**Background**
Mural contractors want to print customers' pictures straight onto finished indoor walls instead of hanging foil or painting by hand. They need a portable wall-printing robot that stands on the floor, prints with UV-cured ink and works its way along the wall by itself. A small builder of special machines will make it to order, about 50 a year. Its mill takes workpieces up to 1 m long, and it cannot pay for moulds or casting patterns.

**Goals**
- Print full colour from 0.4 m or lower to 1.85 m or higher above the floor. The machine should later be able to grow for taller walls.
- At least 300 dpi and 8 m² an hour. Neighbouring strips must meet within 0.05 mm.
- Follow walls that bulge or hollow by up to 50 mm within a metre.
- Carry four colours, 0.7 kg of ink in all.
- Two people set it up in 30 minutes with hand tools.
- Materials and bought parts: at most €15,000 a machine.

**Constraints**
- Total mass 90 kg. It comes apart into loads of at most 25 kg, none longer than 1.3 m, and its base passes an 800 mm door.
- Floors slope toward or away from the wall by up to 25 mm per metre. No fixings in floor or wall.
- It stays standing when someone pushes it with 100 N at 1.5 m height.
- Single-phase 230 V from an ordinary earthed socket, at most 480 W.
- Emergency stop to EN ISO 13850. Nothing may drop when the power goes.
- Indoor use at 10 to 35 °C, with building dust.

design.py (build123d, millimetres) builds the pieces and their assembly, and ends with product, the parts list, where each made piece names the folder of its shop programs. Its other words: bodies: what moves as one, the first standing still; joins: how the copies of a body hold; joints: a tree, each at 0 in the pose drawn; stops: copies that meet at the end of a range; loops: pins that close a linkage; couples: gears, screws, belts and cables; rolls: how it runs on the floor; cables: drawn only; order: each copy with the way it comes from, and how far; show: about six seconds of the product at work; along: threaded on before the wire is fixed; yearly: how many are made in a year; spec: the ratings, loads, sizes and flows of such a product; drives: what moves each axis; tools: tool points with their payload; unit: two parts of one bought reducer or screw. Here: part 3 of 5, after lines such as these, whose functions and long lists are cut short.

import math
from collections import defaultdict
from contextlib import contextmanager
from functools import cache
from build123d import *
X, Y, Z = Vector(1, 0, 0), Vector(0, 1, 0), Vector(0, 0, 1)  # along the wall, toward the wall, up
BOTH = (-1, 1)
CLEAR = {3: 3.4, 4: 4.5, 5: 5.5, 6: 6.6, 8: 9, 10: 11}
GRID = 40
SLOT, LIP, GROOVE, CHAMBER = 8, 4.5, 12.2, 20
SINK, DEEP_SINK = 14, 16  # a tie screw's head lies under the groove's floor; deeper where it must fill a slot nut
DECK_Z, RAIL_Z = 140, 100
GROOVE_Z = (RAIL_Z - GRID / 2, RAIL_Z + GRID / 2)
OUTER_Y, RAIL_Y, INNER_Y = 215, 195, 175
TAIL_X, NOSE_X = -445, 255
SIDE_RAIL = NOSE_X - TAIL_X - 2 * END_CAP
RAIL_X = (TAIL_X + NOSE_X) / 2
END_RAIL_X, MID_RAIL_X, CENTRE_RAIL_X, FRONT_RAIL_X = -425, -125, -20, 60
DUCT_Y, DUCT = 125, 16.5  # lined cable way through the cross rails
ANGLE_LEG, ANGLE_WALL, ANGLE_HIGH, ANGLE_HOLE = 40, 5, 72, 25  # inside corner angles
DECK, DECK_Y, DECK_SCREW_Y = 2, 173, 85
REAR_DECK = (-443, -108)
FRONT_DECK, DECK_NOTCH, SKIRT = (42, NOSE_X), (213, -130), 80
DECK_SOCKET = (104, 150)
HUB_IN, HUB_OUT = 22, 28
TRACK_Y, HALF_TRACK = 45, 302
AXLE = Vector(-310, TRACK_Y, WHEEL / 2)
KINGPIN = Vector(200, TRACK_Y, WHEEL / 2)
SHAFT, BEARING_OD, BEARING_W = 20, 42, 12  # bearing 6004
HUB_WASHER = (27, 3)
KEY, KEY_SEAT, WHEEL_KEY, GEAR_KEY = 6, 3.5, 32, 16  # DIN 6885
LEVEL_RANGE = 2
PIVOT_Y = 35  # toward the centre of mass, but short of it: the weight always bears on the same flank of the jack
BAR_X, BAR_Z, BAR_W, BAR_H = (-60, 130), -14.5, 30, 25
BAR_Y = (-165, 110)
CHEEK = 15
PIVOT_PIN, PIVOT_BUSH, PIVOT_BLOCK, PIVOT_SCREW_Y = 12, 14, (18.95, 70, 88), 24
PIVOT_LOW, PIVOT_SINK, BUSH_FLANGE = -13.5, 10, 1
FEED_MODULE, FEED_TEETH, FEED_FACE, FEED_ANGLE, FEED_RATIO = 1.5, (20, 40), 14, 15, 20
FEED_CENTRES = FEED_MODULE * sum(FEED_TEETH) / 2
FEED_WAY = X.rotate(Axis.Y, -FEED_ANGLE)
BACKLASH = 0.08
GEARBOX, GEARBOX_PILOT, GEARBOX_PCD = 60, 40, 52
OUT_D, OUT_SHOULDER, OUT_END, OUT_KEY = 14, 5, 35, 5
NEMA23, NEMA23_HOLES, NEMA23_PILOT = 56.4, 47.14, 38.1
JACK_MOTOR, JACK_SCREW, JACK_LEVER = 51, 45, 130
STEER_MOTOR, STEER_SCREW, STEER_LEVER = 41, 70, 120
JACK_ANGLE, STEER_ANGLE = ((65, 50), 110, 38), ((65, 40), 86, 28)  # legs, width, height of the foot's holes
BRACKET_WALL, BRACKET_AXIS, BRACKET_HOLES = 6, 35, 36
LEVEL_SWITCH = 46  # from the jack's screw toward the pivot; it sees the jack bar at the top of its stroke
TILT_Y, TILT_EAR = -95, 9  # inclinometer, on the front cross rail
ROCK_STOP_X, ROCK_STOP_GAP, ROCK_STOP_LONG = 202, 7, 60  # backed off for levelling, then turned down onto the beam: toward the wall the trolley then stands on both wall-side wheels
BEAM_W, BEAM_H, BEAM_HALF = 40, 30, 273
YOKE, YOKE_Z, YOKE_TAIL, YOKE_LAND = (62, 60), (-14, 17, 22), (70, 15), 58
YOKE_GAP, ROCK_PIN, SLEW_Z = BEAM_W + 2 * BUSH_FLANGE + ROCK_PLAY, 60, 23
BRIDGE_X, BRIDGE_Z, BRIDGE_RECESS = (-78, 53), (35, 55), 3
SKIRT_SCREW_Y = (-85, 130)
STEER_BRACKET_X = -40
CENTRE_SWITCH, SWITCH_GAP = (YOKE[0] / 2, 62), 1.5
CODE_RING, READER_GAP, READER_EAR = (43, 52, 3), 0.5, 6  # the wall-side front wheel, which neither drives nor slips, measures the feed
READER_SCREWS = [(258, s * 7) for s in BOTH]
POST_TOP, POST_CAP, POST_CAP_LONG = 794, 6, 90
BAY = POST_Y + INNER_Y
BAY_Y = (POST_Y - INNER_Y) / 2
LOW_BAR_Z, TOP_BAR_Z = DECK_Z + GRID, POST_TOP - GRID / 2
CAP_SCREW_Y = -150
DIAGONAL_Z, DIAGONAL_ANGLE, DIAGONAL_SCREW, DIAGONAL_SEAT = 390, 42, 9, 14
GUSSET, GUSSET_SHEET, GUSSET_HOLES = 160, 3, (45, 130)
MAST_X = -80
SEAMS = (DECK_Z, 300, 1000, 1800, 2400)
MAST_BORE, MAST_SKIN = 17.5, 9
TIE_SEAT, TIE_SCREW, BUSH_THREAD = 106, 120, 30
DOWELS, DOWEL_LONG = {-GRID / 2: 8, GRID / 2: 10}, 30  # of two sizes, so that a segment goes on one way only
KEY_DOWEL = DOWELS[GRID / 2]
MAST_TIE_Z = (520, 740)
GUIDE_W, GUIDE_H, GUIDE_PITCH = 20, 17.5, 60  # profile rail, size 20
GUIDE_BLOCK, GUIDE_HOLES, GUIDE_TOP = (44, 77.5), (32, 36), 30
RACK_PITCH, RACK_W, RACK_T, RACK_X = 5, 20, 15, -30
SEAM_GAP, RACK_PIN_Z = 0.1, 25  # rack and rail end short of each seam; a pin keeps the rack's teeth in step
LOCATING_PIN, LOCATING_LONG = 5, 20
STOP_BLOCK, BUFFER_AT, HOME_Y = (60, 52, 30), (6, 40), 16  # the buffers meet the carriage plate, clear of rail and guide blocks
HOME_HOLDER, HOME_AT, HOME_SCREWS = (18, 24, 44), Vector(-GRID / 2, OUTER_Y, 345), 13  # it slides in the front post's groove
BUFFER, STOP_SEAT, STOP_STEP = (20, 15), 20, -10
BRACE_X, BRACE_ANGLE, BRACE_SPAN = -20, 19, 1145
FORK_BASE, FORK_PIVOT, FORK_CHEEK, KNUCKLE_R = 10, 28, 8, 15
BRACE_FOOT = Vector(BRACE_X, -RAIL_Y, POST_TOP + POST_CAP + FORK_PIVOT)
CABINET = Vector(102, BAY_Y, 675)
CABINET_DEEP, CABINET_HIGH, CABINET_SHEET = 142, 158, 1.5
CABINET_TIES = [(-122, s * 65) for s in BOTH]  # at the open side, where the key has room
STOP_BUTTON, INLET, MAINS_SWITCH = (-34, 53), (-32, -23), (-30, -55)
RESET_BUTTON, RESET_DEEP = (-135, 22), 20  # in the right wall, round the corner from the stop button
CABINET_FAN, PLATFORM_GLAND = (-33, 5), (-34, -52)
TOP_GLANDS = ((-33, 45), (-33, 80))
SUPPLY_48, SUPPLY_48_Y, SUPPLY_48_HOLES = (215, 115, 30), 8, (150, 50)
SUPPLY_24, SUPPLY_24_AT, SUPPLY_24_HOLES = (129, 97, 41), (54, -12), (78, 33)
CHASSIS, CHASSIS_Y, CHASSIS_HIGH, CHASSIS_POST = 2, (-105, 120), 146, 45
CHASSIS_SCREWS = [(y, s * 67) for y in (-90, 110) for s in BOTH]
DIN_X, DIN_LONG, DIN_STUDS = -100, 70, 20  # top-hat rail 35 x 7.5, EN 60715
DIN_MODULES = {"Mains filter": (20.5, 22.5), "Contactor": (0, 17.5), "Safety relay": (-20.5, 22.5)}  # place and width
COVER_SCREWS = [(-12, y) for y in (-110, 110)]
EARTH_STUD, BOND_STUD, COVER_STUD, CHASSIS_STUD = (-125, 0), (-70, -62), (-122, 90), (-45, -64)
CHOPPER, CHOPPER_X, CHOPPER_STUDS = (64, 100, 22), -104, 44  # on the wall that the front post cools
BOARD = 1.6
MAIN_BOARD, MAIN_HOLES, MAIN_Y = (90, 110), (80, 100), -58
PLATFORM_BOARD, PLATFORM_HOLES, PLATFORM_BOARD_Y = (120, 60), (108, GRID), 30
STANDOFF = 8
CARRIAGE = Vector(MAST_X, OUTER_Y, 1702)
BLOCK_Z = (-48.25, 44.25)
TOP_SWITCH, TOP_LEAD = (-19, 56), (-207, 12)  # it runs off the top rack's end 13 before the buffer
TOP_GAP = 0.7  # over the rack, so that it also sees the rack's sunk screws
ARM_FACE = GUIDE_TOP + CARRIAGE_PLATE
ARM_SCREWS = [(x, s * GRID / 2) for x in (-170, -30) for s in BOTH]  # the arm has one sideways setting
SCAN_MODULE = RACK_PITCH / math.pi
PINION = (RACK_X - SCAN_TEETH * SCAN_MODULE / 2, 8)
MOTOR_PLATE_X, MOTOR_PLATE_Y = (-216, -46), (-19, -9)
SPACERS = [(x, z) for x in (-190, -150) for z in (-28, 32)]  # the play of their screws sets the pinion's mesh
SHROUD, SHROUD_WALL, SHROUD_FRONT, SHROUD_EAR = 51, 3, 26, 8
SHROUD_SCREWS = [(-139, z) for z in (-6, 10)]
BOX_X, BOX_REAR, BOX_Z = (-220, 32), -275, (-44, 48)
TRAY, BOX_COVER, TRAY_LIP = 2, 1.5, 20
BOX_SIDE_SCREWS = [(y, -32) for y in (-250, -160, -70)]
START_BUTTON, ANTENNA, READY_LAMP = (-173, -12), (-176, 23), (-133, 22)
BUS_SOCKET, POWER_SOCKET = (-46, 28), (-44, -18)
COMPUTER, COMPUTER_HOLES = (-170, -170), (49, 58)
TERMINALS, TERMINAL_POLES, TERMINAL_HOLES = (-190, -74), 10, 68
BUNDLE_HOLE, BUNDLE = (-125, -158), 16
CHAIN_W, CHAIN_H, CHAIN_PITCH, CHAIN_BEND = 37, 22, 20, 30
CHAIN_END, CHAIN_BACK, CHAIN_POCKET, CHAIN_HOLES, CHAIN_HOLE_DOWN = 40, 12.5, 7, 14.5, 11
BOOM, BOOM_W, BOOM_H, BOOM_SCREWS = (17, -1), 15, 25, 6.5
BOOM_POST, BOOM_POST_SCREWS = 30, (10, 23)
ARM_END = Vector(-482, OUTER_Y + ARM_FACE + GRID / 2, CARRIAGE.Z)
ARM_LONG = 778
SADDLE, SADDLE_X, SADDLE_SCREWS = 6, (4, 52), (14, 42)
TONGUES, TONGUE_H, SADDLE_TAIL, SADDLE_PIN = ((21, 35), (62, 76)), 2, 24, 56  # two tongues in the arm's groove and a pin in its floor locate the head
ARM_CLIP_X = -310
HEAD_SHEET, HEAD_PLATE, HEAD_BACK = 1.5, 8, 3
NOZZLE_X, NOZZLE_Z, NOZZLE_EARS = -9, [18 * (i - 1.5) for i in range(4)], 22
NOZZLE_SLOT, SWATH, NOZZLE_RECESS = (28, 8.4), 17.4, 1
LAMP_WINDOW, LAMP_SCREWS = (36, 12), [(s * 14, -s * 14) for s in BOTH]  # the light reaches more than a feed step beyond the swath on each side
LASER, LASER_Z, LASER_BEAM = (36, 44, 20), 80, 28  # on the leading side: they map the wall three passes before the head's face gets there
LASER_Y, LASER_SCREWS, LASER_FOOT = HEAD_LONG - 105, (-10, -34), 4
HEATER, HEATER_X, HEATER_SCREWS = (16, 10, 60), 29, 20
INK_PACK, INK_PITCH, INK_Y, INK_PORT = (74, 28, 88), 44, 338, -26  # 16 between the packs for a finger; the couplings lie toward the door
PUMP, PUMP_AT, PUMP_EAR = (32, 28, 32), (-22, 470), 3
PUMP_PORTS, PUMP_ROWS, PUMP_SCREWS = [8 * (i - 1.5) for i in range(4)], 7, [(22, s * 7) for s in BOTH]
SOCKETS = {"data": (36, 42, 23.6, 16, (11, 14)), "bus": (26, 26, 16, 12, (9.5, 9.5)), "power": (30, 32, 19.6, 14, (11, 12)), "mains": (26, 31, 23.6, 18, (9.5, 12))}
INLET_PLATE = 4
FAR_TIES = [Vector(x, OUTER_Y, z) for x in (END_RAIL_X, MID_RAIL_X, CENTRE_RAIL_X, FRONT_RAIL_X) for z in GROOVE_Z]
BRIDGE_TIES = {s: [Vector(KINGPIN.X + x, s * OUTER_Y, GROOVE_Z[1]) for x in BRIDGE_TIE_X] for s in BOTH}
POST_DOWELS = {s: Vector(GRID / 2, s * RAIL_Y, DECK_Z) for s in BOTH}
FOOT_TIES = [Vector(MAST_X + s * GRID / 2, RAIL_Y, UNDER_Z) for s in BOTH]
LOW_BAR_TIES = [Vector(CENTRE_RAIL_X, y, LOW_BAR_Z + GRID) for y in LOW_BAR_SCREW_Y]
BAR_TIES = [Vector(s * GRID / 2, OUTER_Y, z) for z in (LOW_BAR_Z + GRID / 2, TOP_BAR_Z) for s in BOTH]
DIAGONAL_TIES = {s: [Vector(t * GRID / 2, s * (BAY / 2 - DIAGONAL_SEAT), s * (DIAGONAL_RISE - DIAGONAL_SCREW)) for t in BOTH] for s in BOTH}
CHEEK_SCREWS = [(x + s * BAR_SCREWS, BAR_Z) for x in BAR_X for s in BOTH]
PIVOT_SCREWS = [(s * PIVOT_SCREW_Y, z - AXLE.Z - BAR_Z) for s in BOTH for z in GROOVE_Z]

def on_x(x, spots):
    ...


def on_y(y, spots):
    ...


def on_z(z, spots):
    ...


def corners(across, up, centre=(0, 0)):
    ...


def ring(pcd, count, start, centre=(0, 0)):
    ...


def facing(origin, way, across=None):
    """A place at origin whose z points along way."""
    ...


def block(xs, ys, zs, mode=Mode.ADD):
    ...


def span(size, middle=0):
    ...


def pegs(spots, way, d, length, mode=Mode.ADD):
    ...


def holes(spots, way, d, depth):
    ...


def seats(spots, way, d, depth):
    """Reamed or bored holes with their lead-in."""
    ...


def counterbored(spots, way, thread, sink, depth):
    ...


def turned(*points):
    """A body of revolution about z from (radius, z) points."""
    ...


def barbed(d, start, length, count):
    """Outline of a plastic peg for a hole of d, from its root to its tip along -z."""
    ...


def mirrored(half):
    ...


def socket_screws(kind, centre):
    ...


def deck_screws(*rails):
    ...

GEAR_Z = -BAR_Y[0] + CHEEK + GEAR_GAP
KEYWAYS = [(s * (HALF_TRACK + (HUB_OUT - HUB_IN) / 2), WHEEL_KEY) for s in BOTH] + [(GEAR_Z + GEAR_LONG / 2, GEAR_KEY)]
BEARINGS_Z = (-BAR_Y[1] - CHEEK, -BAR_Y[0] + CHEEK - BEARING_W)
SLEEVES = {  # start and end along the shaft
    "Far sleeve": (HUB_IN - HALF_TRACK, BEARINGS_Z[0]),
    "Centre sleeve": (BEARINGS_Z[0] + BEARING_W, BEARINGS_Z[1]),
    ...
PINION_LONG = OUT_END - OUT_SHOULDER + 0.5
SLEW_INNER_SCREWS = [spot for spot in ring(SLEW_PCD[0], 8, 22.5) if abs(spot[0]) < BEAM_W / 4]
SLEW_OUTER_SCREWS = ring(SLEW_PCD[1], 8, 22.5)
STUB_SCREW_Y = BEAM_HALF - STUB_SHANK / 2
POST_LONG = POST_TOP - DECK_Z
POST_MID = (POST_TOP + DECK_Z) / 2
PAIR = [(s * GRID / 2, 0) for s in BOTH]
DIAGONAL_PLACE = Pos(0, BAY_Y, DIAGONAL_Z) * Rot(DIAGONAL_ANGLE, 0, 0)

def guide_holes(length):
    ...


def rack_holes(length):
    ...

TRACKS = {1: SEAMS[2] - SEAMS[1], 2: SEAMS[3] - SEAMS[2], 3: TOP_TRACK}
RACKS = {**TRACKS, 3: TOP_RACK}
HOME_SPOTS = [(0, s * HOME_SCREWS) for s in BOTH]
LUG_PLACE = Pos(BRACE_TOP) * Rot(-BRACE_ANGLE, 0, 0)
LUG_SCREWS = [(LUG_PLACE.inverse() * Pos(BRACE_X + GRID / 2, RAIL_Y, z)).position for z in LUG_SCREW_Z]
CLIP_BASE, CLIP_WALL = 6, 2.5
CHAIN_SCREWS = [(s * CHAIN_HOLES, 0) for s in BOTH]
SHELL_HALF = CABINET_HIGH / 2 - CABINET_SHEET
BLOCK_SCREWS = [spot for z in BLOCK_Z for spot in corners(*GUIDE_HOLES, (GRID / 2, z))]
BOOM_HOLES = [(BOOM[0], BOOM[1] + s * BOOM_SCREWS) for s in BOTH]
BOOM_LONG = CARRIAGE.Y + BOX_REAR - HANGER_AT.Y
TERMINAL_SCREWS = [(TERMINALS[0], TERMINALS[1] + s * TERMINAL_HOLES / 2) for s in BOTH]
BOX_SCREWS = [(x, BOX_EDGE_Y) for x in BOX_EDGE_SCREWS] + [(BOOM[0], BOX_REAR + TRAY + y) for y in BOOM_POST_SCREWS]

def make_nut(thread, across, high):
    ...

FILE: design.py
def make_rack(length):
    """Pitch line on x = 0; both ends lie in the middle of a gap, so that lengths butt in any order."""
    lean, tip, root = math.tan(math.radians(20)), -SCAN_MODULE, 1.25 * SCAN_MODULE
    half = RACK_PITCH / 4 - BACKLASH / 2
    teeth = [(x, (k + 0.5) * RACK_PITCH + s * (half + x * lean)) for k in range(round(length / RACK_PITCH)) for x, s in ((root, -1), (tip, -1), (tip, 1), (root, 1))]
    with BuildPart() as rack:
        with BuildSketch(Plane.XZ):
            Polygon((root, SEAM_GAP), *teeth, (root, length - SEAM_GAP), (tip + RACK_W, length - SEAM_GAP), (tip + RACK_W, SEAM_GAP), align=None)
        extrude(amount=RACK_T, dir=Y)
        counterbored([(-GRID / 2 - RACK_X, RACK_T, z) for z in rack_holes(length)], -Y, 5, 6, RACK_T)
        seats([(-GRID / 2 - RACK_X, 0, RACK_PIN_Z)], Y, LOCATING_PIN + 0.03, RACK_T)
    return rack.part


def make_buffer():
    d, high = BUFFER
    with BuildPart() as buffer:
        turned((0, -18), (3, -18), (3, 0), (d / 2, 0), (d / 2, high - 2), (d / 2 - 2, high), (0, high))
    return buffer.part


def chain_cheeks(pin, outer):
    """The outer cheeks have the holes, and the inner ones the pins of the next link."""
    way, face = (1, CHAIN_W / 2) if outer else (-1, CHAIN_W / 2 - 2.05)
    with BuildSketch(Plane.YZ) as cheek, Locations((pin, 0)):
        Circle(9.6)
        with Locations((way * 6, 0)):
            Rectangle(12, CHAIN_H)
        with Locations((way * CHAIN_PITCH, 0)):
            Circle(9.9, mode=Mode.SUBTRACT)
    for s in BOTH:
        extrude(cheek.sketch.moved(Pos(s * face, 0, 0)), 2, dir=X * -s)
        if outer:
            holes([(s * face, pin, 0)], X * -s, 6.1, 2)
            for t in BOTH:
                block((s * face, s * (face - 4)), span(3, pin + CHAIN_PITCH / 2), (t * 6, t * CHAIN_H / 2))
        else:
            pegs([(s * face, pin, 0)], X * s, 6, 1.5)


def make_chain_link():
    """Runs along y from its hole to its pin, and bends toward -z."""
    with BuildPart() as link:
        chain_cheeks(0, True)
        chain_cheeks(CHAIN_PITCH, False)
        for s in BOTH:
            block(span(CHAIN_W - 8.1), span(12, CHAIN_PITCH / 2), span(2.4, s * (CHAIN_H / 2 - 1.2)))
    return link.part


def make_chain_end(way):
    """About its pin; the body lies behind it (-1) or ahead (1)."""
    with BuildPart() as end:
        chain_cheeks(0, way > 0)
        block(span(CHAIN_W + 3), (way * 11, way * CHAIN_END), (-CHAIN_H / 2, CHAIN_BACK))
        block(span(21), (way * 11, way * CHAIN_END), span(CHAIN_H - 5), Mode.SUBTRACT)
        spots = [(x, way * (CHAIN_END - CHAIN_HOLE_DOWN)) for x, _ in CHAIN_SCREWS]
        holes(on_z(CHAIN_BACK, spots), -Z, CLEAR[4], 2 * CHAIN_BACK)
        with BuildSketch(Plane.XY.offset(-CHAIN_POCKET)), Locations(*spots):
            RegularPolygon(3.6, 6, major_radius=False, rotation=90)
        extrude(amount=-CHAIN_H / 2, mode=Mode.SUBTRACT)
    return end.part

def make_supply(size, grid, thread):
    """Its terminals lie at -x."""
    long, wide, high = size
    with BuildPart() as supply:
        block(span(long), span(wide), (0, high))
        block((-long / 2, 16 - long / 2), span(wide - 4), (16, high), Mode.SUBTRACT)
        with Locations((8 - long / 2, 0, 16)), GridLocations(1, 9.5, 1, 7):
            Cylinder(3, 4)
        with Locations((12, 0, high)), GridLocations(12, 1, 7, 1):
            Box(4, wide - 30, 2, mode=Mode.SUBTRACT)
        holes(on_z(0, corners(*grid)), Z, thread, 5)
    return supply.part


def make_brake_chopper():
    wide, long, high = CHOPPER
    with BuildPart() as chopper:
        block(span(wide), span(long), (0, 2))
        block(span(wide), span(long - 24), (0, high))
        holes([(0, s * CHOPPER_STUDS, 0) for s in BOTH], Z, CLEAR[4], 2)
    return chopper.part


def make_din_rail():
    with BuildPart() as rail:
        with BuildSketch(Plane.YZ):
            Polygon(*mirrored([(13.5, 0), (13.5, 6.5), (17.5, 6.5), (17.5, 7.5), (12.5, 7.5), (12.5, 1)]), align=None)
        extrude(amount=DIN_LONG / 2, both=True)
        holes([(s * DIN_STUDS, 0, 0) for s in BOTH], Z, CLEAR[4], 1)
    return rail.part


def make_din_module(piece):
    wide = DIN_MODULES[piece][1]
    with BuildPart() as module:
        block(span(wide), span(90), (4, 52))
        block(span(wide), span(45), (52, 72))
        block(span(wide), span(33.8), (4, 7.5), Mode.SUBTRACT)
        block(span(wide), span(35), (6.5, 7.5), Mode.SUBTRACT)
        with Locations((0, 0, 52)), GridLocations(6, 72, 3, 2):
            Cylinder(2, 6, mode=Mode.SUBTRACT)
    return module.part


def make_fan(side, deep, grid, thread):
    with BuildPart() as fan:
        with BuildSketch():
            RectangleRounded(side, side, 3)
            Circle(side / 2 - 1.5, mode=Mode.SUBTRACT)
        extrude(amount=deep)
        with BuildSketch(Plane.XY.offset(deep - 2)):
            Rectangle(side - 2, 2.5)
            Rectangle(2.5, side - 2)
        extrude(amount=2)
        pegs([(0, 0, 1)], Z, side / 2, deep - 1)
        with PolarLocations(0.34 * side, 7), Locations(Pos(0, 0, deep / 2 - 0.5) * Rot(35, 0, 0)):
            Box(0.22 * side, 0.2 * side, 0.8)
        holes(on_z(0, corners(grid, grid)), Z, thread, deep)
    return fan.part


def make_stop_collar():
    with BuildPart() as body:
        turned((0, -14), (11, -14), (11, 1), (14.75, 1), (14.75, 10), (12, 13), (12, 21), (0, 21))
    return body.part


def make_stop_knob():
    with BuildPart() as head:
        turned((0, 21), (20, 21), (20, 39), (0, 39))
        fillet(head.edges().group_by(Axis.Z)[-1], 7)
        holes([(0, 0, 39)], -Z, 20, 0.6)
    return head.part


def make_stop_contacts():
    with BuildPart() as contacts:
        pegs([(0, 0, 0)], -Z, 30, 14)
        block(span(22), span(30), (-14, -45))
        holes([(0, 0, 0)], -Z, 22, 13.5)
    return contacts.part


def make_socket(kind):
    wide, high, barrel, mouth, _ = SOCKETS[kind]
    with BuildPart() as socket:
        with BuildSketch():
            RectangleRounded(wide, high, 3 if kind != "data" else 7)
        extrude(amount=4)
        pegs([(0, 0, -22)], Z, barrel, 22)
        pegs([(0, 0, 4)], Z, mouth + 4, 6)
        holes([(0, 0, 10)], -Z, mouth, 12)
        block((-1, 1), (0, mouth / 2 + 1), (-2, 10), Mode.SUBTRACT)  # keyway
        holes(on_z(0, socket_screws(kind, (0, 0))), Z, CLEAR[3], 4)
    return socket.part


def make_inlet_plate():
    wide, high, barrel, *_ = SOCKETS["mains"]
    with BuildPart() as plate:
        with BuildSketch():
            RectangleRounded(wide, high, 3)
            Circle(barrel / 2 + 0.2, mode=Mode.SUBTRACT)
        extrude(amount=-INLET_PLATE)
        holes(on_z(0, socket_screws("mains", (0, 0))), -Z, 3, INLET_PLATE)
    return plate.part


def make_plug(kind, long):
    """Its shoulder meets the socket's collar on z = 0."""
    r = SOCKETS[kind][3] / 2
    with BuildPart() as plug:
        turned((0, -11), (r, -11), (r, 0), (r + 3, 0), (r + 3, 0.3 * long), (r + 1.5, 0.32 * long), (r + 1.5, 0.7 * long), (r - 1.5, long), (0, long))
        block((-0.9, 0.9), (0, r + 0.8), (-11, 0))
        if kind == "mains":
            block(span(9), (0, r + 7), (4, 24))  # latch
    return plug.part


def make_wall_plug():
    """CEE 7/7: two pins of 4.8 on 19."""
    with BuildPart() as body:
        turned((0, 0), (6, 0), (7, 16), (13, 24), (18, 38), (18, 56), (0, 56))
        pegs([(s * 9.5, 0, 56) for s in BOTH], Z, 4.8, 19)
    return body.part


def make_start_button():
    with BuildPart() as button:
        turned((0, -24), (15, -24), (15, 0), (19, 0), (19, 1.5), (17, 3), (12, 3), (12, 1.5), (11, 1.5), (11, 3.5), (0, 3.5))
    return button.part


def make_reset_button():
    with BuildPart() as button:
        turned((0, -RESET_DEEP), (6, -RESET_DEEP), (6, 0), (7.5, 0), (7.5, 1), (6.5, 2), (4.5, 2), (4.5, 1.5), (0, 1.5))
    return button.part


def make_mains_switch():
    with BuildPart() as switch:
        pegs([(0, 0, 0)], -Z, 12, 25)
        with BuildSketch():
            RectangleRounded(17, 17, 1.5)
        extrude(amount=2)
        block(span(13), span(13), (2, 4))
    return switch.part


def make_antenna():
    with BuildPart() as antenna:
        turned((0, -10), (4, -10), (4, 0), (6, 0), (6, 8), (5, 10), (5, 36), (3, 38), (3, 50), (0, 51))
    return antenna.part


def make_ready_lamp():
    with BuildPart() as lamp:
        turned((0, -18), (4, -18), (4, 0), (5.5, 0), (5.5, 2), (3.5, 3), (2.5, 6), (0, 7))
    return lamp.part


def make_gland():
    with BuildPart() as gland:
        add(make_nut(6, 15, 3.5))
        turned((3, -8), (6, -8), (6, 5.5), (8.4, 5.5), (8.4, 16), (6, 22), (3, 22))
        holes([(0, 0, -8)], Z, 7.2, 30)
    return gland.part


def make_computer():
    with BuildPart() as computer:
        pegs(on_z(0, corners(*COMPUTER_HOLES)), Z, 6, 8)
        block(span(56), (-32.5, 52.5), (8, 9.6))
        block((-25, 25), (35, 54), (9.6, 24))  # network and USB sockets
        with Locations((0, -4, 14)), GridLocations(5, 1, 7, 1):
            Box(2, 40, 9)
        holes(on_z(0, corners(*COMPUTER_HOLES)), Z, 3, 7)
    return computer.part


def make_terminal_strip():
    with BuildPart() as strip:
        block(span(20), span(TERMINAL_HOLES + 10), (0, 16))
        with Locations((0, 0, 16)), GridLocations(10, 6, 2, TERMINAL_POLES):
            Cylinder(2, 6, mode=Mode.SUBTRACT)
        holes([(0, s * TERMINAL_HOLES / 2, 0) for s in BOTH], Z, 3, 8)
    return strip.part


def make_print_head():
    """Its flange lies on y = 0 and its nozzles look along +y."""
    with BuildPart() as head:
        block(span(2 * NOZZLE_EARS + 8), (-3, 0), span(12))
        block(span(37), (-36, 0), span(12))
        with BuildSketch(Plane.XZ):
            SlotOverall(*[size - 0.2 for size in NOZZLE_SLOT])
        extrude(amount=HEAD_PLATE - NOZZLE_RECESS, dir=Y)
        block(span(SWATH), span(0.6, HEAD_PLATE - NOZZLE_RECESS), span(0.6), Mode.SUBTRACT)  # nozzle row
        with BuildPart(mode=Mode.PRIVATE) as spigot:
            turned((0, 0), *barbed(4, 0, 8, 2), (0, -8))
        add(facing((-8, -36, 0), Y) * spigot.part)
        holes([(s * NOZZLE_EARS, 0, 0) for s in BOTH], -Y, CLEAR[3], 3)
    return head.part


def make_damper():
    with BuildPart() as damper:
        block(span(20), (-30, 0), span(12))
        holes([(0, 0, 0)], -Y, 4, 9)
        pegs([(0, -30, 0)], -Y, 4, 6)
    return damper.part


def make_uv_spot():
    with BuildPart() as spot:
        block(span(40), (-44, 0), span(40))
        with Locations((0, -27, 0)), GridLocations(1, 1, 1, 1), Locations(*[(0, 0, 5 * k) for k in range(-3, 4)]):
            Box(40, 34, 2.5, mode=Mode.SUBTRACT)  # fins, along the fan's stream
        with BuildSketch(Plane.XZ):
            RectangleRounded(*LAMP_WINDOW, 3.5)
        extrude(amount=HEAD_PLATE - NOZZLE_RECESS, dir=Y)
        holes(on_y(0, LAMP_SCREWS), -Y, 3, 6)
    return spot.part


LASER_THREADS = [(y, s * LASER_FOOT) for y in LASER_SCREWS for s in BOTH]


def make_laser_sensor():
    """It lies on x = 0 and looks along +y, with a window each for beam and receiver."""
    wide, long, high = LASER
    with BuildPart() as sensor:
        block((0, wide), (-long, 0), span(high))
        holes([(LASER_BEAM, 0, 0)], -Y, 6, 1)
        holes([(11, 0, 0)], -Y, 12, 1)
        holes(on_x(0, LASER_THREADS), X, 3, 6)
    return sensor.part


def make_head_heater():
    with BuildPart() as heater:
        block(span(HEATER[0]), (-HEATER[1], 0), span(HEATER[2]))
        holes([(0, 0, s * HEATER_SCREWS) for s in BOTH], -Y, 3, 6)
    return heater.part


def make_purge_pump():
    wide, long, high = PUMP
    with BuildPart() as pump:
        block(span(wide), span(long), (0, high))
        block((0, wide / 2 + 12), span(long), (0, PUMP_EAR))
        pegs([(x, s * PUMP_ROWS, high) for x in PUMP_PORTS for s in BOTH], Z, 4, 6)
        holes(on_z(0, PUMP_SCREWS), Z, CLEAR[4], PUMP_EAR)
    return pump.part


def make_ink_pack():
    deep, wide, high = INK_PACK
    with BuildPart() as pack:
        block(span(deep), span(wide), (0, high))
        fillet(pack.edges().filter_by(Axis.Z), 4)
        pegs([(INK_PORT, 0, high)], Z, 10, 8)  # quick coupling
    return pack.part


# ======================================================================== assembly plan

PLACES, BODIES, JOINS, STEPS, NUT_STEPS, MOVING, STANDARD = defaultdict(list), defaultdict(list), [], [[]], {}, ["frame"], {}
SCREW_KINDS = {"Cap": "ISO4762", "Button": "ISO7380", "Sunk": "ISO10642"}


def copy(piece, place, body=None):
    PLACES[piece].append(place)
    name = f"{piece}-{len(PLACES[piece])}"
    BODIES[body or MOVING[-1]].append(name)
    return name


def put(names, way=None, travel=0, **how):
    STEPS[-1].append({"put": list(names), **({"from": list(way), "travel": travel} if way else {}), **how})
    return names


def fit(piece, place, way=None, travel=0, body=None, **joined):
    """One copy in one step; joined gives the kind of join and the copy that it is joined to."""
    name = copy(piece, place, body)
    put([name], way, travel)
    JOINS.extend([name, other, kind] for kind, other in joined.items())
    return name


def fit_all(piece, places, way, travel, **joined):
    names = put([copy(piece, place) for place in places], way, travel)
    JOINS.extend([name, other, kind] for kind, other in joined.items() for name in names)
    return names


def unit(place, way, travel, parts):
    """The parts of one bought unit, each on its body."""
    return put([copy(piece, place, body) for piece, body in parts.items()], way, travel)


@contextmanager
def aside(name, way=None, travel=0, **how):
    STEPS.append([])
    yield
    steps = STEPS.pop()
    STEPS[-1].append({"group": name, "steps": steps})
    put(["@" + name], way, travel, **how)


@contextmanager
def riding(body):
    MOVING.append(body)
    yield
    MOVING.pop()


def grooved(piece, place, along, length):
    """A profile, and the step in which all its slot nuts slide in."""
    name = fit(piece, place)
    put([], along, length + 30)
    NUT_STEPS[name] = (STEPS[-1][-1], along, MOVING[-1])
    return name


def fit_bar(piece, place, along, length, way, travel):
    with aside(f"{piece} {len(PLACES[piece]) + 1} with its nuts", way, travel):
        name = grooved(piece, place, along, length)
    return name


def screws(kind, thread, length, spots, way, place=Location(), nuts=None, travel=None):
    """Screws whose heads bear at spots and whose shanks point along way. nuts: the profile that holds their slot nuts, and the thickness clamped."""
    piece = f"{kind} screw M{thread}x{length}"
    STANDARD[piece] = {"bought": f"{SCREW_KINDS[kind]} M{thread}x{length}", "finish": "stainless steel"}
    places = [place * facing(spot, -way) for spot in spots]
    out = Plane(places[0]).z_dir
    names = put([copy(piece, at) for at in places], out, travel or length + 5)
    if nuts:
        step, along, body = NUT_STEPS[nuts[0]]
        step["put"] += [copy(f"Slot nut M{thread}", facing(at.position - out * (nuts[1] + LIP), out, along), body) for at in places]
    return names


def ties(spots, way, through, nuts=None):
    """M8 screws through a profile, into the cores or the groove of the next."""
    length, sink = (45, SINK) if through == GRID else (75, DEEP_SINK) if nuts else (90, SINK)
    screws("Cap", 8, length, [spot + way * sink for spot in spots], way, nuts=nuts and (nuts, through - sink), travel=length + sink + 5)


def bearing(size, place, way, travel, inner, outer, seat):
    names = unit(place, way, travel, {f"Bearing {size} inner": inner, f"Bearing {size} outer": outer})
    JOINS.append([names[1], seat, "press"])


def locked(names, mate):
    """Screws in what turns are set with thread lock."""
    JOINS.extend([name, mate, "glue"] for name in names)


def shaft_end(place, shaft):
    fit("Hub washer", place, Plane(place).z_dir, 30)
    locked(screws("Button", 8, 16, [(0, 0, HUB_WASHER[1])], -Z, place), shaft)


def gearmotor(name, place, turn, way, rotor, output):
    parts = [f"{name} gearbox", f"{name} stator", f"{name} controller"] + ([f"{name} brake"] if name == "Scan" else [])
    put([copy(part, place) for part in parts] + [copy(f"{name} rotor", place, rotor), copy(f"{name} output", place * turn, output)], way, 60)


def pinion(name, place, body):
    with riding(body):
        fit(name, place * Pos(0, 0, OUT_SHOULDER), Plane(place).z_dir, 50)
        fit("Pinion washer", place * Pos(0, 0, OUT_SHOULDER + PINION_LONG), Plane(place).z_dir, 10)
        locked(screws("Button", 5, 12, [(0, 0, OUT_SHOULDER + PINION_LONG + 1.5)], -Z, place), name.replace("pinion", "output-1"))


def screw_motor(name, bracket, travel):
    place = bracket * Pos(BRACKET_AXIS, 0, BRACKET_WALL) * Rot(180, 0, 0)
    unit(place, Plane(bracket).z_dir, travel, {f"{name} motor": "frame", f"{name} screw": f"{name.lower()} screw"})
    screws("Cap", 5, 10, on_z(-5, corners(NEMA23_HOLES, NEMA23_HOLES)), Z, place, travel=50)


def rearward(datum, centre, y):
    return facing(datum + Vector(centre[0], y, centre[1]), -Y, X)


def socket(piece, kind, place, sheet):
    way = Plane(place).z_dir
    name = fit(piece, place, way, 35)
    if kind == "mains":
        fit("Inlet plate", place * Pos(0, 0, -sheet), -way, 30)
    else:
        fit_all("Nut M3", [place * facing(spot, -Z) for spot in on_z(-sheet, socket_screws(kind, (0, 0)))], -way, 10)
    screws("Button", 3, 10, on_z(4, socket_screws(kind, (0, 0))), -Z, place)
    return name, place * Pos(0, 0, 10)


def panel_part(piece, nut, place, sheet, depth):
    way = Plane(place).z_dir
    fit(piece, place, way, depth + 5)
    fit(nut, place * Pos(0, 0, -sheet) * Rot(180, 0, 0), -way, depth + 3)


def fit_switch(place, seat, way, across=Y):
    """A proximity switch, screwed in from the side that way names, and its lock nut on the face at seat."""
    fit("Proximity switch", place, way, 25)
    fit("Switch nut", facing(seat, way, across), way, 30)


def fit_barrel(body, place, way):
    with riding(body), aside(body, way, 55):
        barrel = fit("Barrel nut", place)
        fit("Lead nut", place * facing((0, 0, 0), X), -Plane(place).x_dir, 20, press=barrel)


def fit_bracket(piece, place, foot, way, nuts=None):
    fit(piece, place, way, 20)
    screws("Cap", 6, 16, on_x(BRACKET_WALL, [(s * BRACKET_HOLES, foot) for s in BOTH]), -X, place, nuts and (nuts, BRACKET_WALL))


def duct(rail, x):
    fit("Duct liner", facing((x + GRID / 2, DUCT_Y, RAIL_Z), X), X, GRID + 5, press=rail)


def corner(rail, x, way):
    """The angle between a cross rail and the near side rail."""
    place = Pos(x + GRID / 2, -INNER_Y, RAIL_Z)
    fit("Corner angle", place, way, 30)
    screws("Cap", 8, 16, on_x(ANGLE_WALL, [(ANGLE_HOLE, s * GRID / 2) for s in BOTH]), -X, place, (rail, ANGLE_WALL))


# ---- Driven axle in its carrier
SHAFT_PLACE = facing(AXLE, -Y, FEED_WAY)
FEED_PLACE = facing(AXLE + FEED_WAY * FEED_CENTRES + Y * BAR_Y[0], -Y, FEED_WAY)
HALF_TOOTH = Rot(0, 0, 180 / FEED_TEETH[0])
PIVOT = AXLE + Vector(0, PIVOT_Y, BAR_Z)
JACK_AT = AXLE + Vector(BAR_X[1], -JACK_LEVER, BAR_Z)
JACK_BRACKET = facing((MID_RAIL_X - GRID / 2, JACK_AT.Y, GROOVE_Z[1] - JACK_ANGLE[2]), Z, -X)
LEVEL_SEAT = (JACK_BRACKET * Pos(BRACKET_AXIS, -LEVEL_SWITCH, BRACKET_WALL)).position
LEVEL_PLACE = facing((LEVEL_SEAT.X, LEVEL_SEAT.Y, PIVOT.Z + BAR_H / 2 + (PIVOT.Y - LEVEL_SEAT.Y) * math.tan(math.radians(LEVEL_RANGE)) + SWITCH_GAP), -Z)


def sleeve_on(name, place, way, travel):
    fit(name, place * Pos(0, 0, SLEEVES[name][0]), way, travel)


def key_in(k):
    z, length = KEYWAYS[k]
    fit("Wheel key" if length == WHEEL_KEY else "Gear key", SHAFT_PLACE * Pos(SHAFT / 2 - KEY_SEAT, 0, z), FEED_WAY, 10)


with riding("carrier"):
    fit("Drive cheek", Pos(AXLE + Y * BAR_Y[0]))
    gearmotor("Feed", FEED_PLACE, HALF_TOOTH, Y, "feed rotor", "feed pinion")
    screws("Cap", 5, 25, on_z(CHEEK, ring(GEARBOX_PCD, 4, 45)), -Z, FEED_PLACE)
    for piece, x, s in zip(("Carrier bar", "Jack bar"), BAR_X, BOTH):
        with aside(piece.lower(), Y, 30):
            rod = fit(piece, Pos(AXLE + Vector(x, 0, BAR_Z)))
            fit("Pivot pin", facing(PIVOT + X * (x - s * (BAR_W / 2 - 1)), X * s), X * s, 40, press=rod)
    screws("Cap", 6, 25, on_y(BAR_Y[0] - CHEEK + 7, CHEEK_SCREWS), Y, Pos(AXLE), travel=40)
    fit("Axle cheek", Pos(AXLE + Y * BAR_Y[1]), Y, 30)
    screws("Cap", 6, 25, on_y(BAR_Y[1] + CHEEK - 7, CHEEK_SCREWS), -Y, Pos(AXLE), travel=40)
    bearing(6004, SHAFT_PLACE * Pos(0, 0, BEARINGS_Z[1]), -Y, 25, "rear axle", "carrier", "Drive cheek-1")
    with riding("rear axle"):
        sleeve_on("Centre sleeve", SHAFT_PLACE, Y, 320)
    bearing(6004, SHAFT_PLACE * Pos(0, 0, BEARINGS_Z[0]), Y, 25, "rear axle", "carrier", "Axle cheek-1")
with riding("rear axle"):
    fit("Drive shaft", SHAFT_PLACE, Y, 560)
    sleeve_on("Gear sleeve", SHAFT_PLACE, -Y, 170)
    key_in(2)
    fit("Feed gear", SHAFT_PLACE * Pos(0, 0, GEAR_Z), -Y, 170)
    sleeve_on("Near sleeve", SHAFT_PLACE, -Y, 140)
    sleeve_on("Far sleeve", SHAFT_PLACE, Y, 220)
pinion("Feed pinion", FEED_PLACE * HALF_TOOTH, "feed pinion")
fit_barrel("jack nut", facing(JACK_AT, X, Z), X)

# ---- Platform
for piece, x, s in (("End rail", END_RAIL_X, 1), ("Cross rail", MID_RAIL_X, -1)):
    with aside(f"{piece.lower()} with pivot", X * -s, 40):
        rail = grooved(piece, Pos(x, 0, RAIL_Z), Y, 2 * INNER_Y)
        place = facing((x + s * GRID / 2, PIVOT.Y, PIVOT.Z), Z, X * s)
        with aside(f"pivot of the {piece.lower()}", X * s, 20):
            support = fit("Pivot block", place)
            fit("Pivot bush", place * facing((PIVOT_BLOCK[0], 0, 0), X), X * s, 20, press=support)
        screws("Cap", 8, 20, on_x(PIVOT_BLOCK[0] - PIVOT_SINK, PIVOT_SCREWS), -X, place, (rail, PIVOT_BLOCK[0] - PIVOT_SINK), 35)
        corner(rail, x, X)
        if s < 0:
            duct(rail, x)
            fit_bracket("Jack bracket", JACK_BRACKET, JACK_ANGLE[2], -X, rail)
            fit_switch(LEVEL_PLACE, LEVEL_SEAT, Z)
screw_motor("Jack", JACK_BRACKET, 60)
for piece, s in (("Near rail", -1), ("Far rail", 1)):
    with aside(piece.lower(), Z, 100):
        rail = grooved(piece, Pos(RAIL_X, s * RAIL_Y, RAIL_Z), X, SIDE_RAIL)
        for t in BOTH:
            fit("Rail cap", facing((RAIL_X + t * SIDE_RAIL / 2, s * RAIL_Y, RAIL_Z), X * t, Y), X * t, 15, press=rail)
with aside("centre rail", Z, 100):
    rail = grooved("Cross rail", Pos(CENTRE_RAIL_X, 0, RAIL_Z), Y, 2 * INNER_Y)
    corner(rail, CENTRE_RAIL_X, X)
    duct(rail, CENTRE_RAIL_X)
TILT_PLACE = facing((FRONT_RAIL_X + GRID / 2, TILT_Y, RAIL_Z), X, Y)
PLATFORM_BOARD_PLACE = facing((FRONT_RAIL_X + GRID / 2 + STANDOFF, PLATFORM_BOARD_Y, RAIL_Z), X, Y)
with aside("front rail", Z, 100):
    rail = grooved("Cross rail", Pos(FRONT_RAIL_X, 0, RAIL_Z), Y, 2 * INNER_Y)
    corner(rail, FRONT_RAIL_X, X)
    duct(rail, FRONT_RAIL_X)
    fit_all("Board spacer", [PLATFORM_BOARD_PLACE * Pos(x, y, -STANDOFF) for x, y in corners(*PLATFORM_HOLES)], X, 10)
    fit("Platform board", PLATFORM_BOARD_PLACE, X, 10)
    screws("Cap", 4, 20, on_z(BOARD, corners(*PLATFORM_HOLES)), -Z, PLATFORM_BOARD_PLACE, (rail, STANDOFF + BOARD))
    fit("Inclinometer", TILT_PLACE, X, 15)
    screws("Cap", 5, 20, [(0, s * GRID / 2, TILT_EAR) for s in BOTH], -Z, TILT_PLACE, (rail, TILT_EAR))
ties(FAR_TIES, -Y, GRID)
for x in (END_RAIL_X, MID_RAIL_X, CENTRE_RAIL_X, FRONT_RAIL_X):
    spots = [(x + GRID / 2 + ANGLE_HOLE, z) for z in GROOVE_Z]
    screws("Cap", 8, 16, on_y(ANGLE_WALL - INNER_Y, spots), -Y, nuts=("Near rail-1", ANGLE_WALL))

# ---- Steered axle under its bridge
STEER_NUT_AT = KINGPIN - Y * STEER_LEVER
READER_PLACE = Pos(KINGPIN - X * BEAM_W / 2)
STEER_BRACKET = facing(STEER_NUT_AT + Vector(STEER_BRACKET_X, 0, BRIDGE_Z[0]), -X, -Z)
with aside("steering", -Z, 100):
    fit("Steering bridge", Pos(KINGPIN))
    unit(Pos(KINGPIN + Z * SLEW_Z), -Z, 20, {"Slewing ring outer": "frame", "Slewing ring inner": "yoke"})
    screws("Cap", 4, 20, on_z(SLEW_Z + 4.4, SLEW_OUTER_SCREWS), Z, Pos(KINGPIN), travel=30)
    fit_switch(facing(KINGPIN + Vector(*CENTRE_SWITCH, YOKE_TAIL[1] + SWITCH_GAP), -Z), KINGPIN + Vector(*CENTRE_SWITCH, BRIDGE_Z[0]), -Z)
    fit_bracket("Motor bracket", STEER_BRACKET, STEER_ANGLE[2], -Z)
    with riding("yoke"):
        yoke = fit("Kingpin yoke", Pos(KINGPIN), -Z, 50)
        locked(screws("Sunk", 4, 16, on_z(YOKE_Z[1], SLEW_INNER_SCREWS), Z, Pos(KINGPIN), travel=55), "Slewing ring inner-1")
    with riding("beam"), aside("beam", -Z, 60):
        beam = fit("Steering beam", Pos(KINGPIN))
        for s in BOTH:
            fit("Pivot bush", facing(KINGPIN + X * s * BEAM_W / 2, X * s), X * s, 20, press=beam)
            fit("Stub axle", facing(KINGPIN + Y * s * BEAM_HALF, Y * s, Z), Y * s, 50)
        screws("Cap", 6, 20, [(0, s * STUB_SCREW_Y, -BEAM_H / 2) for s in BOTH], Z, Pos(KINGPIN))
        fit("Read head", READER_PLACE, -X, 15)
        screws("Cap", 3, 12, on_x(-READER_EAR, READER_SCREWS), X, READER_PLACE)
    fit("Rock pin", facing(KINGPIN - X * ROCK_PIN / 2, X), X, ROCK_PIN + 10, "yoke", press=yoke)
    fit_barrel("steer nut", facing(STEER_NUT_AT, Z, X), -Z)
    screw_motor("Steer", STEER_BRACKET, 85)
for s in BOTH:
    ties(BRIDGE_TIES[s], Y * -s, GRID)

# ---- Wheels
for s, side, stub in zip(BOTH, ("near", "far"), ("Stub axle-1", "Stub axle-2")):
    place = facing(AXLE + Y * s * HALF_TRACK, Y * s, FEED_WAY)
    with riding("rear axle"):
        key_in(0 if s > 0 else 1)
        unit(place, Y * s, 70, {"Drive wheel": None, "Drive tyre": None})
        shaft_end(place * Pos(0, 0, HUB_OUT), "Drive shaft-1")
    place = facing(KINGPIN + Y * s * HALF_TRACK, Y * s, X)
    with riding("beam"):
        with aside(f"{side} front wheel", Y * s, 70):
            core, _ = unit(place, None, 0, {"Free wheel": f"{side} wheel", "Free tyre": f"{side} wheel"})
            bearing(6004, place * Pos(0, 0, -HUB_IN), Y * -s, 20, "beam", f"{side} wheel", core)
            sleeve_on("Wheel sleeve", place, Y * s, 50)
            bearing(6004, place * Pos(0, 0, HUB_OUT - BEARING_W), Y * s, 20, "beam", f"{side} wheel", core)
            if s > 0:
                fit("Code ring", place * Pos(0, 0, -HUB_IN - CODE_RING[2]), -Y, 10, "far wheel", glue=core)
        shaft_end(place * Pos(0, 0, HUB_OUT), stub)

# ---- Upright frame: one module, set on two dowels and screwed down from above
with aside("upright", Z, 40):
    FRONT_POST = grooved("Front post", Pos(0, INNER_Y, POST_MID), Z, POST_LONG)
    fit("Low bar", Pos(0, BAY_Y, LOW_BAR_Z), -Y, 30)
    ties(BAR_TIES[:2], -Y, 2 * GRID)
    REAR_POST = fit_bar("Rear post", Pos(0, -RAIL_Y, POST_MID), Z, POST_LONG, -Y, 30)
    fit("Diagonal", DIAGONAL_PLACE, -X, 100)
    for s, post in zip(BOTH, (REAR_POST, FRONT_POST)):
        screws("Cap", 8, 25, DIAGONAL_TIES[s], Y * s, Pos(0, BAY_Y, DIAGONAL_Z), (post, DIAGONAL_SEAT), 70)
        fit("Key dowel", Pos(POST_DOWELS[s] - Z * DOWEL_LONG / 2), -Z, 25, press=post)
    TOP_BAR = fit_bar("Top bar", Pos(0, BAY_Y, TOP_BAR_Z), Y, BAY, Z, 60)
    ties(BAR_TIES[2:], -Y, 2 * GRID)
    fit("Post cap", Pos(0, -RAIL_Y, POST_TOP), Z, 20)
    screws("Sunk", 8, 25, [(-BRACE_X, -RAIL_Y, POST_TOP + POST_CAP)], -Z)
    screws("Sunk", 6, 16, on_z(POST_TOP + POST_CAP, [(x, CAP_SCREW_Y) for x, _ in PAIR]), -Z, nuts=(TOP_BAR, POST_CAP))
ties(LOW_BAR_TIES, -Z, 2 * GRID, "Cross rail-2")
for s, y, rail, post in ((-1, -RAIL_Y, "Near rail-1", REAR_POST), (1, -RAIL_Y, "Near rail-1", REAR_POST), (1, RAIL_Y, "Far rail-1", FRONT_POST)):
    place = Pos(s * GRID, y, DECK_Z) * Rot(0, 0 if s > 0 else -90, 0)
    fit("Gusset", place, Vector(s, 0, 1).normalized(), 40)
    flat, upright = (rail, post)[::s]
    screws("Cap", 8, 14, [(x, 0, GUSSET_SHEET) for x in GUSSET_HOLES], -Z, place, (flat, GUSSET_SHEET))
    screws("Cap", 8, 14, [(GUSSET_SHEET, 0, z) for z in GUSSET_HOLES], -X, place, (upright, GUSSET_SHEET))
ROCK_STOP_AT = Vector(ROCK_STOP_X, RAIL_Y, KINGPIN.Z + BEAM_H / 2 + ROCK_STOP_GAP + ROCK_STOP_LONG)
ROCK_STOP_NUT = copy("Slot nut M8", Pos(ROCK_STOP_X, RAIL_Y, DECK_Z - LIP))
NUT_STEPS["Far rail-1"][0]["put"].append(ROCK_STOP_NUT)
fit("Rock stop", Pos(ROCK_STOP_AT), Z, ROCK_STOP_LONG, "rock stop")

# ---- Decks
fit("Rear deck", Pos(sum(REAR_DECK) / 2, 0, DECK_Z), Z, 20)
with aside("front deck", Z, SKIRT + 10):
    fit("Front deck", Pos(FRONT_DECK[0], 0, DECK_Z))
    DECK_POWER = socket("Power socket", "power", Pos(*DECK_SOCKET, DECK_Z + DECK), DECK)
for rail, x in (("End rail-1", END_RAIL_X), ("Cross rail-1", MID_RAIL_X), ("Cross rail-3", FRONT_RAIL_X)):
    screws("Button", 5, 12, on_z(DECK_Z + DECK, deck_screws(x)), -Z, nuts=(rail, DECK))
screws("Button", 5, 12, on_x(NOSE_X, [(y, GROOVE_Z[1]) for y in SKIRT_SCREW_Y]), -X)


def fit_clip(piece, place, profile_copy=None):
    fit(piece, place, Plane(place).z_dir, 15)
    if not profile_copy:
        fit("Nut M5", place * facing((0, 0, -HEAD_BACK), -Z), -Plane(place).z_dir, 10)
    screws("Button", 5, 16, [(0, 0, CLIP_BASE)], -Z, place, profile_copy and (profile_copy, CLIP_BASE))


LEAD_CLIP = Pos(-417, -RAIL_Y, DECK_Z)
fit_clip("Lead clip", LEAD_CLIP, "Near rail-1")

# ---- Cabinet
IN_CABINET = Pos(CABINET)
CHASSIS_X = -CABINET_SHEET - CHASSIS_POST
MAIN_BOARD_PLACE = IN_CABINET * facing((CHASSIS_X - STANDOFF, MAIN_Y, 0), -X, -Y)
DIN_PLACE = IN_CABINET * facing((DIN_X, CABINET_SHEET - BAY / 2, 0), Y, X)
CHOPPER_PLACE = IN_CABINET * facing((CHOPPER_X, BAY / 2 - CABINET_SHEET, 0), -Y, X)


def earth_point(spot, way, sheet, thick=CABINET_SHEET):
    place = IN_CABINET * facing(spot, way)
    fit("Clinch stud", place, -way, 15, press=sheet)
    for piece, height in (("Earth tag", 0), ("Toothed washer", 0.8), ("Nut M4", 1.3)):
        fit(piece, place * Pos(0, 0, thick + height), way, 12)

with aside("cabinet", X, 160):
    shell = fit("Cabinet shell", IN_CABINET)
    fit_all("Clinch nut", [IN_CABINET * Pos(x, y, CABINET_SHEET - SHELL_HALF) for x, y in COVER_SCREWS], Z, 8, press=shell)
    fit_all("Clinch stud", [DIN_PLACE * Pos(s * DIN_STUDS, 0, -CABINET_SHEET) for s in BOTH], -Y, 15, press=shell)
    earth_point((0, *EARTH_STUD), -X, shell)
    earth_point((BOND_STUD[0], -BAY / 2, BOND_STUD[1]), Y, shell)
    fit_all("Clinch stud", [CHOPPER_PLACE * Pos(0, s * CHOPPER_STUDS, -CABINET_SHEET) for s in BOTH], Y, 15, press=shell)
    fit("Din rail", DIN_PLACE, Y, 15)
    fit_all("Nut M4", [DIN_PLACE * Pos(s * DIN_STUDS, 0, 1) for s in BOTH], Y, 15)
    panel_part("Reset button", "Panel nut M12", IN_CABINET * facing((0, *RESET_BUTTON), X), CABINET_SHEET, RESET_DEEP)
    place = rearward(CABINET, STOP_BUTTON, -BAY / 2)
    fit("Stop disc", place, -Y, 10)
    unit(place, -Y, 25, {"Stop collar": None, "Stop knob": None})
    fit("Stop contacts", place * Pos(0, 0, -CABINET_SHEET), Y, 20)
    MAINS = socket("Mains inlet", "mains", rearward(CABINET, INLET, -BAY / 2), CABINET_SHEET)
    panel_part("Mains switch", "Panel nut M12", rearward(CABINET, MAINS_SWITCH, -BAY / 2), CABINET_SHEET, 25)
    for x, y in TOP_GLANDS:
        panel_part("Gland", "Gland nut", IN_CABINET * Pos(x, y, SHELL_HALF), CABINET_SHEET, 8)
    panel_part("Gland", "Gland nut", IN_CABINET * facing((PLATFORM_GLAND[0], BAY / 2, PLATFORM_GLAND[1]), Y), CABINET_SHEET, 8)
    place = IN_CABINET * facing((CABINET_FAN[0], BAY / 2 - CABINET_SHEET, CABINET_FAN[1]), -Y, X)
    fit("Cabinet fan", place, -Y, 20)
    screws("Button", 4, 10, on_z(-CABINET_SHEET, corners(50, 50)), Z, place)
    fit("Drive supply", IN_CABINET * facing((-CABINET_SHEET, SUPPLY_48_Y, 0), -X, Y), -X, 150)
    screws("Button", 4, 5, on_x(0, corners(*SUPPLY_48_HOLES, (SUPPLY_48_Y, 0))), -X, IN_CABINET)  # they may enter its base by 4 at most
    fit_all("Chassis post", [IN_CABINET * facing((-CABINET_SHEET, y, z), -X, Y) for y, z in CHASSIS_SCREWS], -X, 150)
    screws("Button", 4, 10, on_x(0, CHASSIS_SCREWS), -X, IN_CABINET)
    with aside("chassis", -X, 110):
        chassis = fit("Cabinet chassis", IN_CABINET * Pos(CHASSIS_X, 0, 0))
        earth_point((CHASSIS_X, *CHASSIS_STUD), -X, chassis, CHASSIS)
        fit_all("Clinch standoff", [MAIN_BOARD_PLACE * Pos(x, y, -STANDOFF) for x, y in corners(*MAIN_HOLES)], X, 12, press=chassis)
        fit("Logic supply", IN_CABINET * facing((CHASSIS_X - CHASSIS, *SUPPLY_24_AT), -X, Y), -X, 20)
        screws("Button", 3, 6, on_x(CHASSIS_X, corners(*SUPPLY_24_HOLES, SUPPLY_24_AT)), -X, IN_CABINET)
        fit("Main board", MAIN_BOARD_PLACE, -X, 20)
        screws("Button", 3, 6, on_z(BOARD, corners(*MAIN_HOLES)), -Z, MAIN_BOARD_PLACE)
    screws("Button", 4, 10, on_x(CHASSIS_X - CHASSIS, CHASSIS_SCREWS), X, IN_CABINET)
    for piece, (x, _) in DIN_MODULES.items():
        fit(piece, DIN_PLACE * Pos(x, 0, 0), -X, 90, clamp="Din rail-1")
    put([copy("Brake chopper", CHOPPER_PLACE)], path=[[0, -9, 0], [-80, 0, 0]])
    fit_all("Nut M4", [CHOPPER_PLACE * Pos(0, s * CHOPPER_STUDS, 2) for s in BOTH], -Y, 15)
for s, post in zip(BOTH, (REAR_POST, FRONT_POST)):
    screws("Button", 6, 12, on_y(s * (BAY / 2 - CABINET_SHEET), CABINET_TIES), Y * s, IN_CABINET, (post, CABINET_SHEET))
with aside("cabinet cover", -X, 160):
    earth_point((*COVER_STUD, -CABINET_HIGH / 2), Z, fit("Cabinet cover", IN_CABINET * Pos(-CABINET_DEEP, 0, 0)))
screws("Button", 4, 8, on_z(-CABINET_HIGH / 2, COVER_SCREWS), Z, IN_CABINET)

# ---- Mast
MAST_PIECES = ("Mast foot", "Lower mast", "Middle mast", "Top mast")


def fit_stop(top, s):
    """The stop block under the seam at top; its buffer looks up (1) or down (-1)."""
    place = Pos(MAST_X, OUTER_Y, top - STOP_BLOCK[2] / 2)
    with aside(f"stop at {top}", Y, 20):
        fit("Stop block", place)
        fit("Buffer", place * facing((*BUFFER_AT, s * STOP_BLOCK[2] / 2), Z * s), Z * s, 25)
    screws("Cap", 5, 30, on_y(STOP_SEAT, PAIR), -Y, place, travel=70)


# In the shop each tie screw is driven straight down the open bore, and the next nut then shuts it in; on site it is turned through the window
for n, piece in enumerate(MAST_PIECES):
    place, length = Pos(MAST_X, RAIL_Y, SEAMS[n]), SEAMS[n + 1] - SEAMS[n]
    with aside(piece.lower(), Z, 40):
        segment = grooved(piece, place, Z, length) if n else fit(piece, place)
        if n:
            fit("Tie seat", place, -Z, TIE_SEAT + 10, glue=segment)  # thread lock
            track, level = place * Pos(0, GRID / 2, 0), piece.split()[0]
            fit(f"{level} guide", track * Pos(GRID / 2, 0, 0), Y, 20)
            screws("Cap", 5, 20, [(GRID / 2, GUIDE_H - 8.5, z) for z in guide_holes(TRACKS[n])], -Y, track, travel=35)
            fit("Locating pin", track * facing((-GRID / 2, 1 - MAST_SKIN, RACK_PIN_Z), Y), Y, 20, press=segment)
            fit(f"{level} rack", track * Pos(RACK_X, 0, 0), Y, 20)
            screws("Cap", 5, 20, [(-GRID / 2, RACK_T - 6, z) for z in rack_holes(RACKS[n])], -Y, track, travel=35)
        if n < 3:
            for x, d in DOWELS.items():
                fit("Key dowel" if d == KEY_DOWEL else "Mast dowel", place * Pos(x, 0, length - DOWEL_LONG / 2), Z, 25, press=segment)
    if n:
        screws("Cap", 8, TIE_SCREW, [(0, 0, TIE_SEAT)], -Z, place, travel=length + 40)
    else:
        ties(FOOT_TIES, Z, 2 * GRID)
        fit_stop(SEAMS[1], 1)
    if n == 1:
        ties([Vector(MAST_X - GRID, RAIL_Y, z) for z in MAST_TIE_Z], X, 2 * GRID, FRONT_POST)
    if n < 3:
        fit("Tie nut", place * facing((0, 0, length), -Z, X), Z, 50, glue=segment)  # thread lock
HOME_SEAT = HOME_AT + Vector(HOME_HOLDER[0] / 2, HOME_Y, 0)
HOME_PLACE = facing((MAST_X + GRID / 2 + GUIDE_BLOCK[0] / 2 + SWITCH_GAP, HOME_SEAT.Y, HOME_SEAT.Z), -X)
with aside("home switch", Y, 20):
    fit("Switch holder", Pos(HOME_AT))
    fit_switch(HOME_PLACE, HOME_SEAT, X)
screws("Cap", 5, 25, on_y(HOME_HOLDER[1] - 10, HOME_SPOTS), -Y, Pos(HOME_AT), (FRONT_POST, HOME_HOLDER[1] - 10), 40)

# ---- Carriage
ON_CARRIAGE = Pos(CARRIAGE)
TOP_PLACE = rearward(CARRIAGE, TOP_SWITCH, RACK_T + TOP_GAP)
SCAN_PLACE = ON_CARRIAGE * facing((PINION[0], MOTOR_PLATE_Y[0], PINION[1]), Y, X)
with riding("carriage"):
    with aside("carriage", Z, SEAMS[4] - CARRIAGE.Z + 110):
        fit("Carriage plate", ON_CARRIAGE * Pos(0, GUIDE_TOP, 0))
        fit_switch(TOP_PLACE, rearward(CARRIAGE, TOP_SWITCH, GUIDE_TOP).position, -Y, X)
        fit_all("Guide block", [ON_CARRIAGE * Pos(GRID / 2, 0, z) for z in BLOCK_Z], -Y, 15)
        screws("Cap", 5, 12, on_y(ARM_FACE - 8, BLOCK_SCREWS), -Y, ON_CARRIAGE, travel=25)
    fit_all("Carriage spacer", [ON_CARRIAGE * facing(spot, Y) for spot in on_y(MOTOR_PLATE_Y[1], SPACERS)], -Y, 30)
    with aside("scan drive", path=[[-14, 0, 0], [0, -100, 0]]):
        fit("Motor plate", ON_CARRIAGE * Pos(0, MOTOR_PLATE_Y[0], 0))
        gearmotor("Scan", SCAN_PLACE, Location(), -Y, "scan rotor", "scan pinion")
        screws("Cap", 5, 20, on_z(MOTOR_PLATE_Y[1] - MOTOR_PLATE_Y[0], ring(GEARBOX_PCD, 4, 45)), -Z, SCAN_PLACE)
        pinion("Scan pinion", SCAN_PLACE, "scan pinion")
        fit("Pinion shroud", ON_CARRIAGE, Y, 40)
        screws("Cap", 4, 16, on_y(MOTOR_PLATE_Y[1] + SHROUD_EAR, SHROUD_SCREWS), -Y, ON_CARRIAGE)
    screws("Cap", 8, 60, on_y(MOTOR_PLATE_Y[0], SPACERS), Y, ON_CARRIAGE)
    with aside("carriage tray", -Z, 120):
        tray = fit("Carriage tray", ON_CARRIAGE)
        fit_all("Clinch nut", [ON_CARRIAGE * facing(spot, X) for spot in on_x(BOX_X[0] + BOX_COVER + TRAY, BOX_SIDE_SCREWS)], X, 8, press=tray)
        fit("Bundle grommet", ON_CARRIAGE * Pos(*BUNDLE_HOLE, BOX_Z[0]), Z, 10)
        for piece, nut, centre, depth in (("Start button", "Start button nut", START_BUTTON, 24), ("Antenna", "Panel nut M8", ANTENNA, 10), ("Ready lamp", "Panel nut M8", READY_LAMP, 18)):
            panel_part(piece, nut, rearward(CARRIAGE, centre, BOX_REAR), TRAY, depth)
        CARRIAGE_BUS = socket("Bus socket", "bus", rearward(CARRIAGE, BUS_SOCKET, BOX_REAR), TRAY)
        CARRIAGE_POWER = socket("Power socket", "power", rearward(CARRIAGE, POWER_SOCKET, BOX_REAR), TRAY)
        fit("Chain boom", ON_CARRIAGE * Pos(BOOM[0], BOX_REAR - BOOM_LONG / 2, BOOM[1]), -Y, 20)
        fit("Boom post", ON_CARRIAGE * Pos(BOOM[0], BOX_REAR + TRAY, 0), Z, 100)
        screws("Cap", 5, 45, on_y(BOX_REAR + TRAY + BOOM_POST, BOOM_HOLES), -Y, ON_CARRIAGE)
        fit("Computer", ON_CARRIAGE * Pos(*COMPUTER, BOX_Z[0] + TRAY), Z, 110)
        fit("Terminal strip", ON_CARRIAGE * Pos(*TERMINALS, BOX_Z[0] + TRAY), Z, 110)
        screws("Button", 3, 8, on_z(BOX_Z[0], corners(*COMPUTER_HOLES, COMPUTER) + TERMINAL_SCREWS), Z, ON_CARRIAGE)
    screws("Button", 4, 10, on_z(BOX_Z[0], BOX_SCREWS), Z, ON_CARRIAGE)
    fit("Carriage cover", ON_CARRIAGE, Z, 110)
    screws("Button", 4, 10, on_z(BOX_Z[1], BOX_SCREWS), -Z, ON_CARRIAGE)
    screws("Button", 4, 8, on_x(BOX_X[0], BOX_SIDE_SCREWS), X, ON_CARRIAGE)
    with aside("arm", Y, 30):
        arm = grooved("Cross arm", Pos(ARM_END), X, ARM_LONG)
        fit("Arm cap", facing(ARM_END + X * ARM_LONG, X, Y), X, 15, press=arm)
        SADDLE_PLACE = Pos(ARM_END - Z * (GRID + SADDLE))
        with aside("saddle", -Z, 25):
            saddle = fit("Slide saddle", SADDLE_PLACE)
            fit("Locating pin", SADDLE_PLACE * Pos(SADDLE_PIN, 0, 1), -Z, 25, press=saddle)
        screws("Sunk", 6, 16, [(x, 0, 0) for x in SADDLE_SCREWS], Z, SADDLE_PLACE, (arm, SADDLE))
        ARM_CLIP = facing((ARM_CLIP_X, ARM_END.Y, ARM_END.Z - GRID), -Z, -X)
        fit_clip("Bundle clip", ARM_CLIP, arm)
    screws("Cap", 8, 40, on_y(ARM_FACE + GRID - SINK, ARM_SCREWS), -Y, ON_CARRIAGE, travel=60)
fit_stop(SEAMS[4], -1)

# ---- Brace, shield and drag chain
ALONG_BRACE = Pos(BRACE_FOOT) * Rot(-BRACE_ANGLE, 0, 0)
fit("Brace fork", Pos(BRACE_FOOT - Z * FORK_PIVOT), Z, 20)
screws("Sunk", 8, 35, [BRACE_FOOT + Z * (FORK_BASE - FORK_PIVOT)], -Z, travel=75)
fit("Brace lug", LUG_PLACE, X, 20)
screws("Cap", 6, 40, [spot - X * 10 for spot in LUG_SCREWS], -X, LUG_PLACE, ("Top mast-1", GRID - 10), 55)
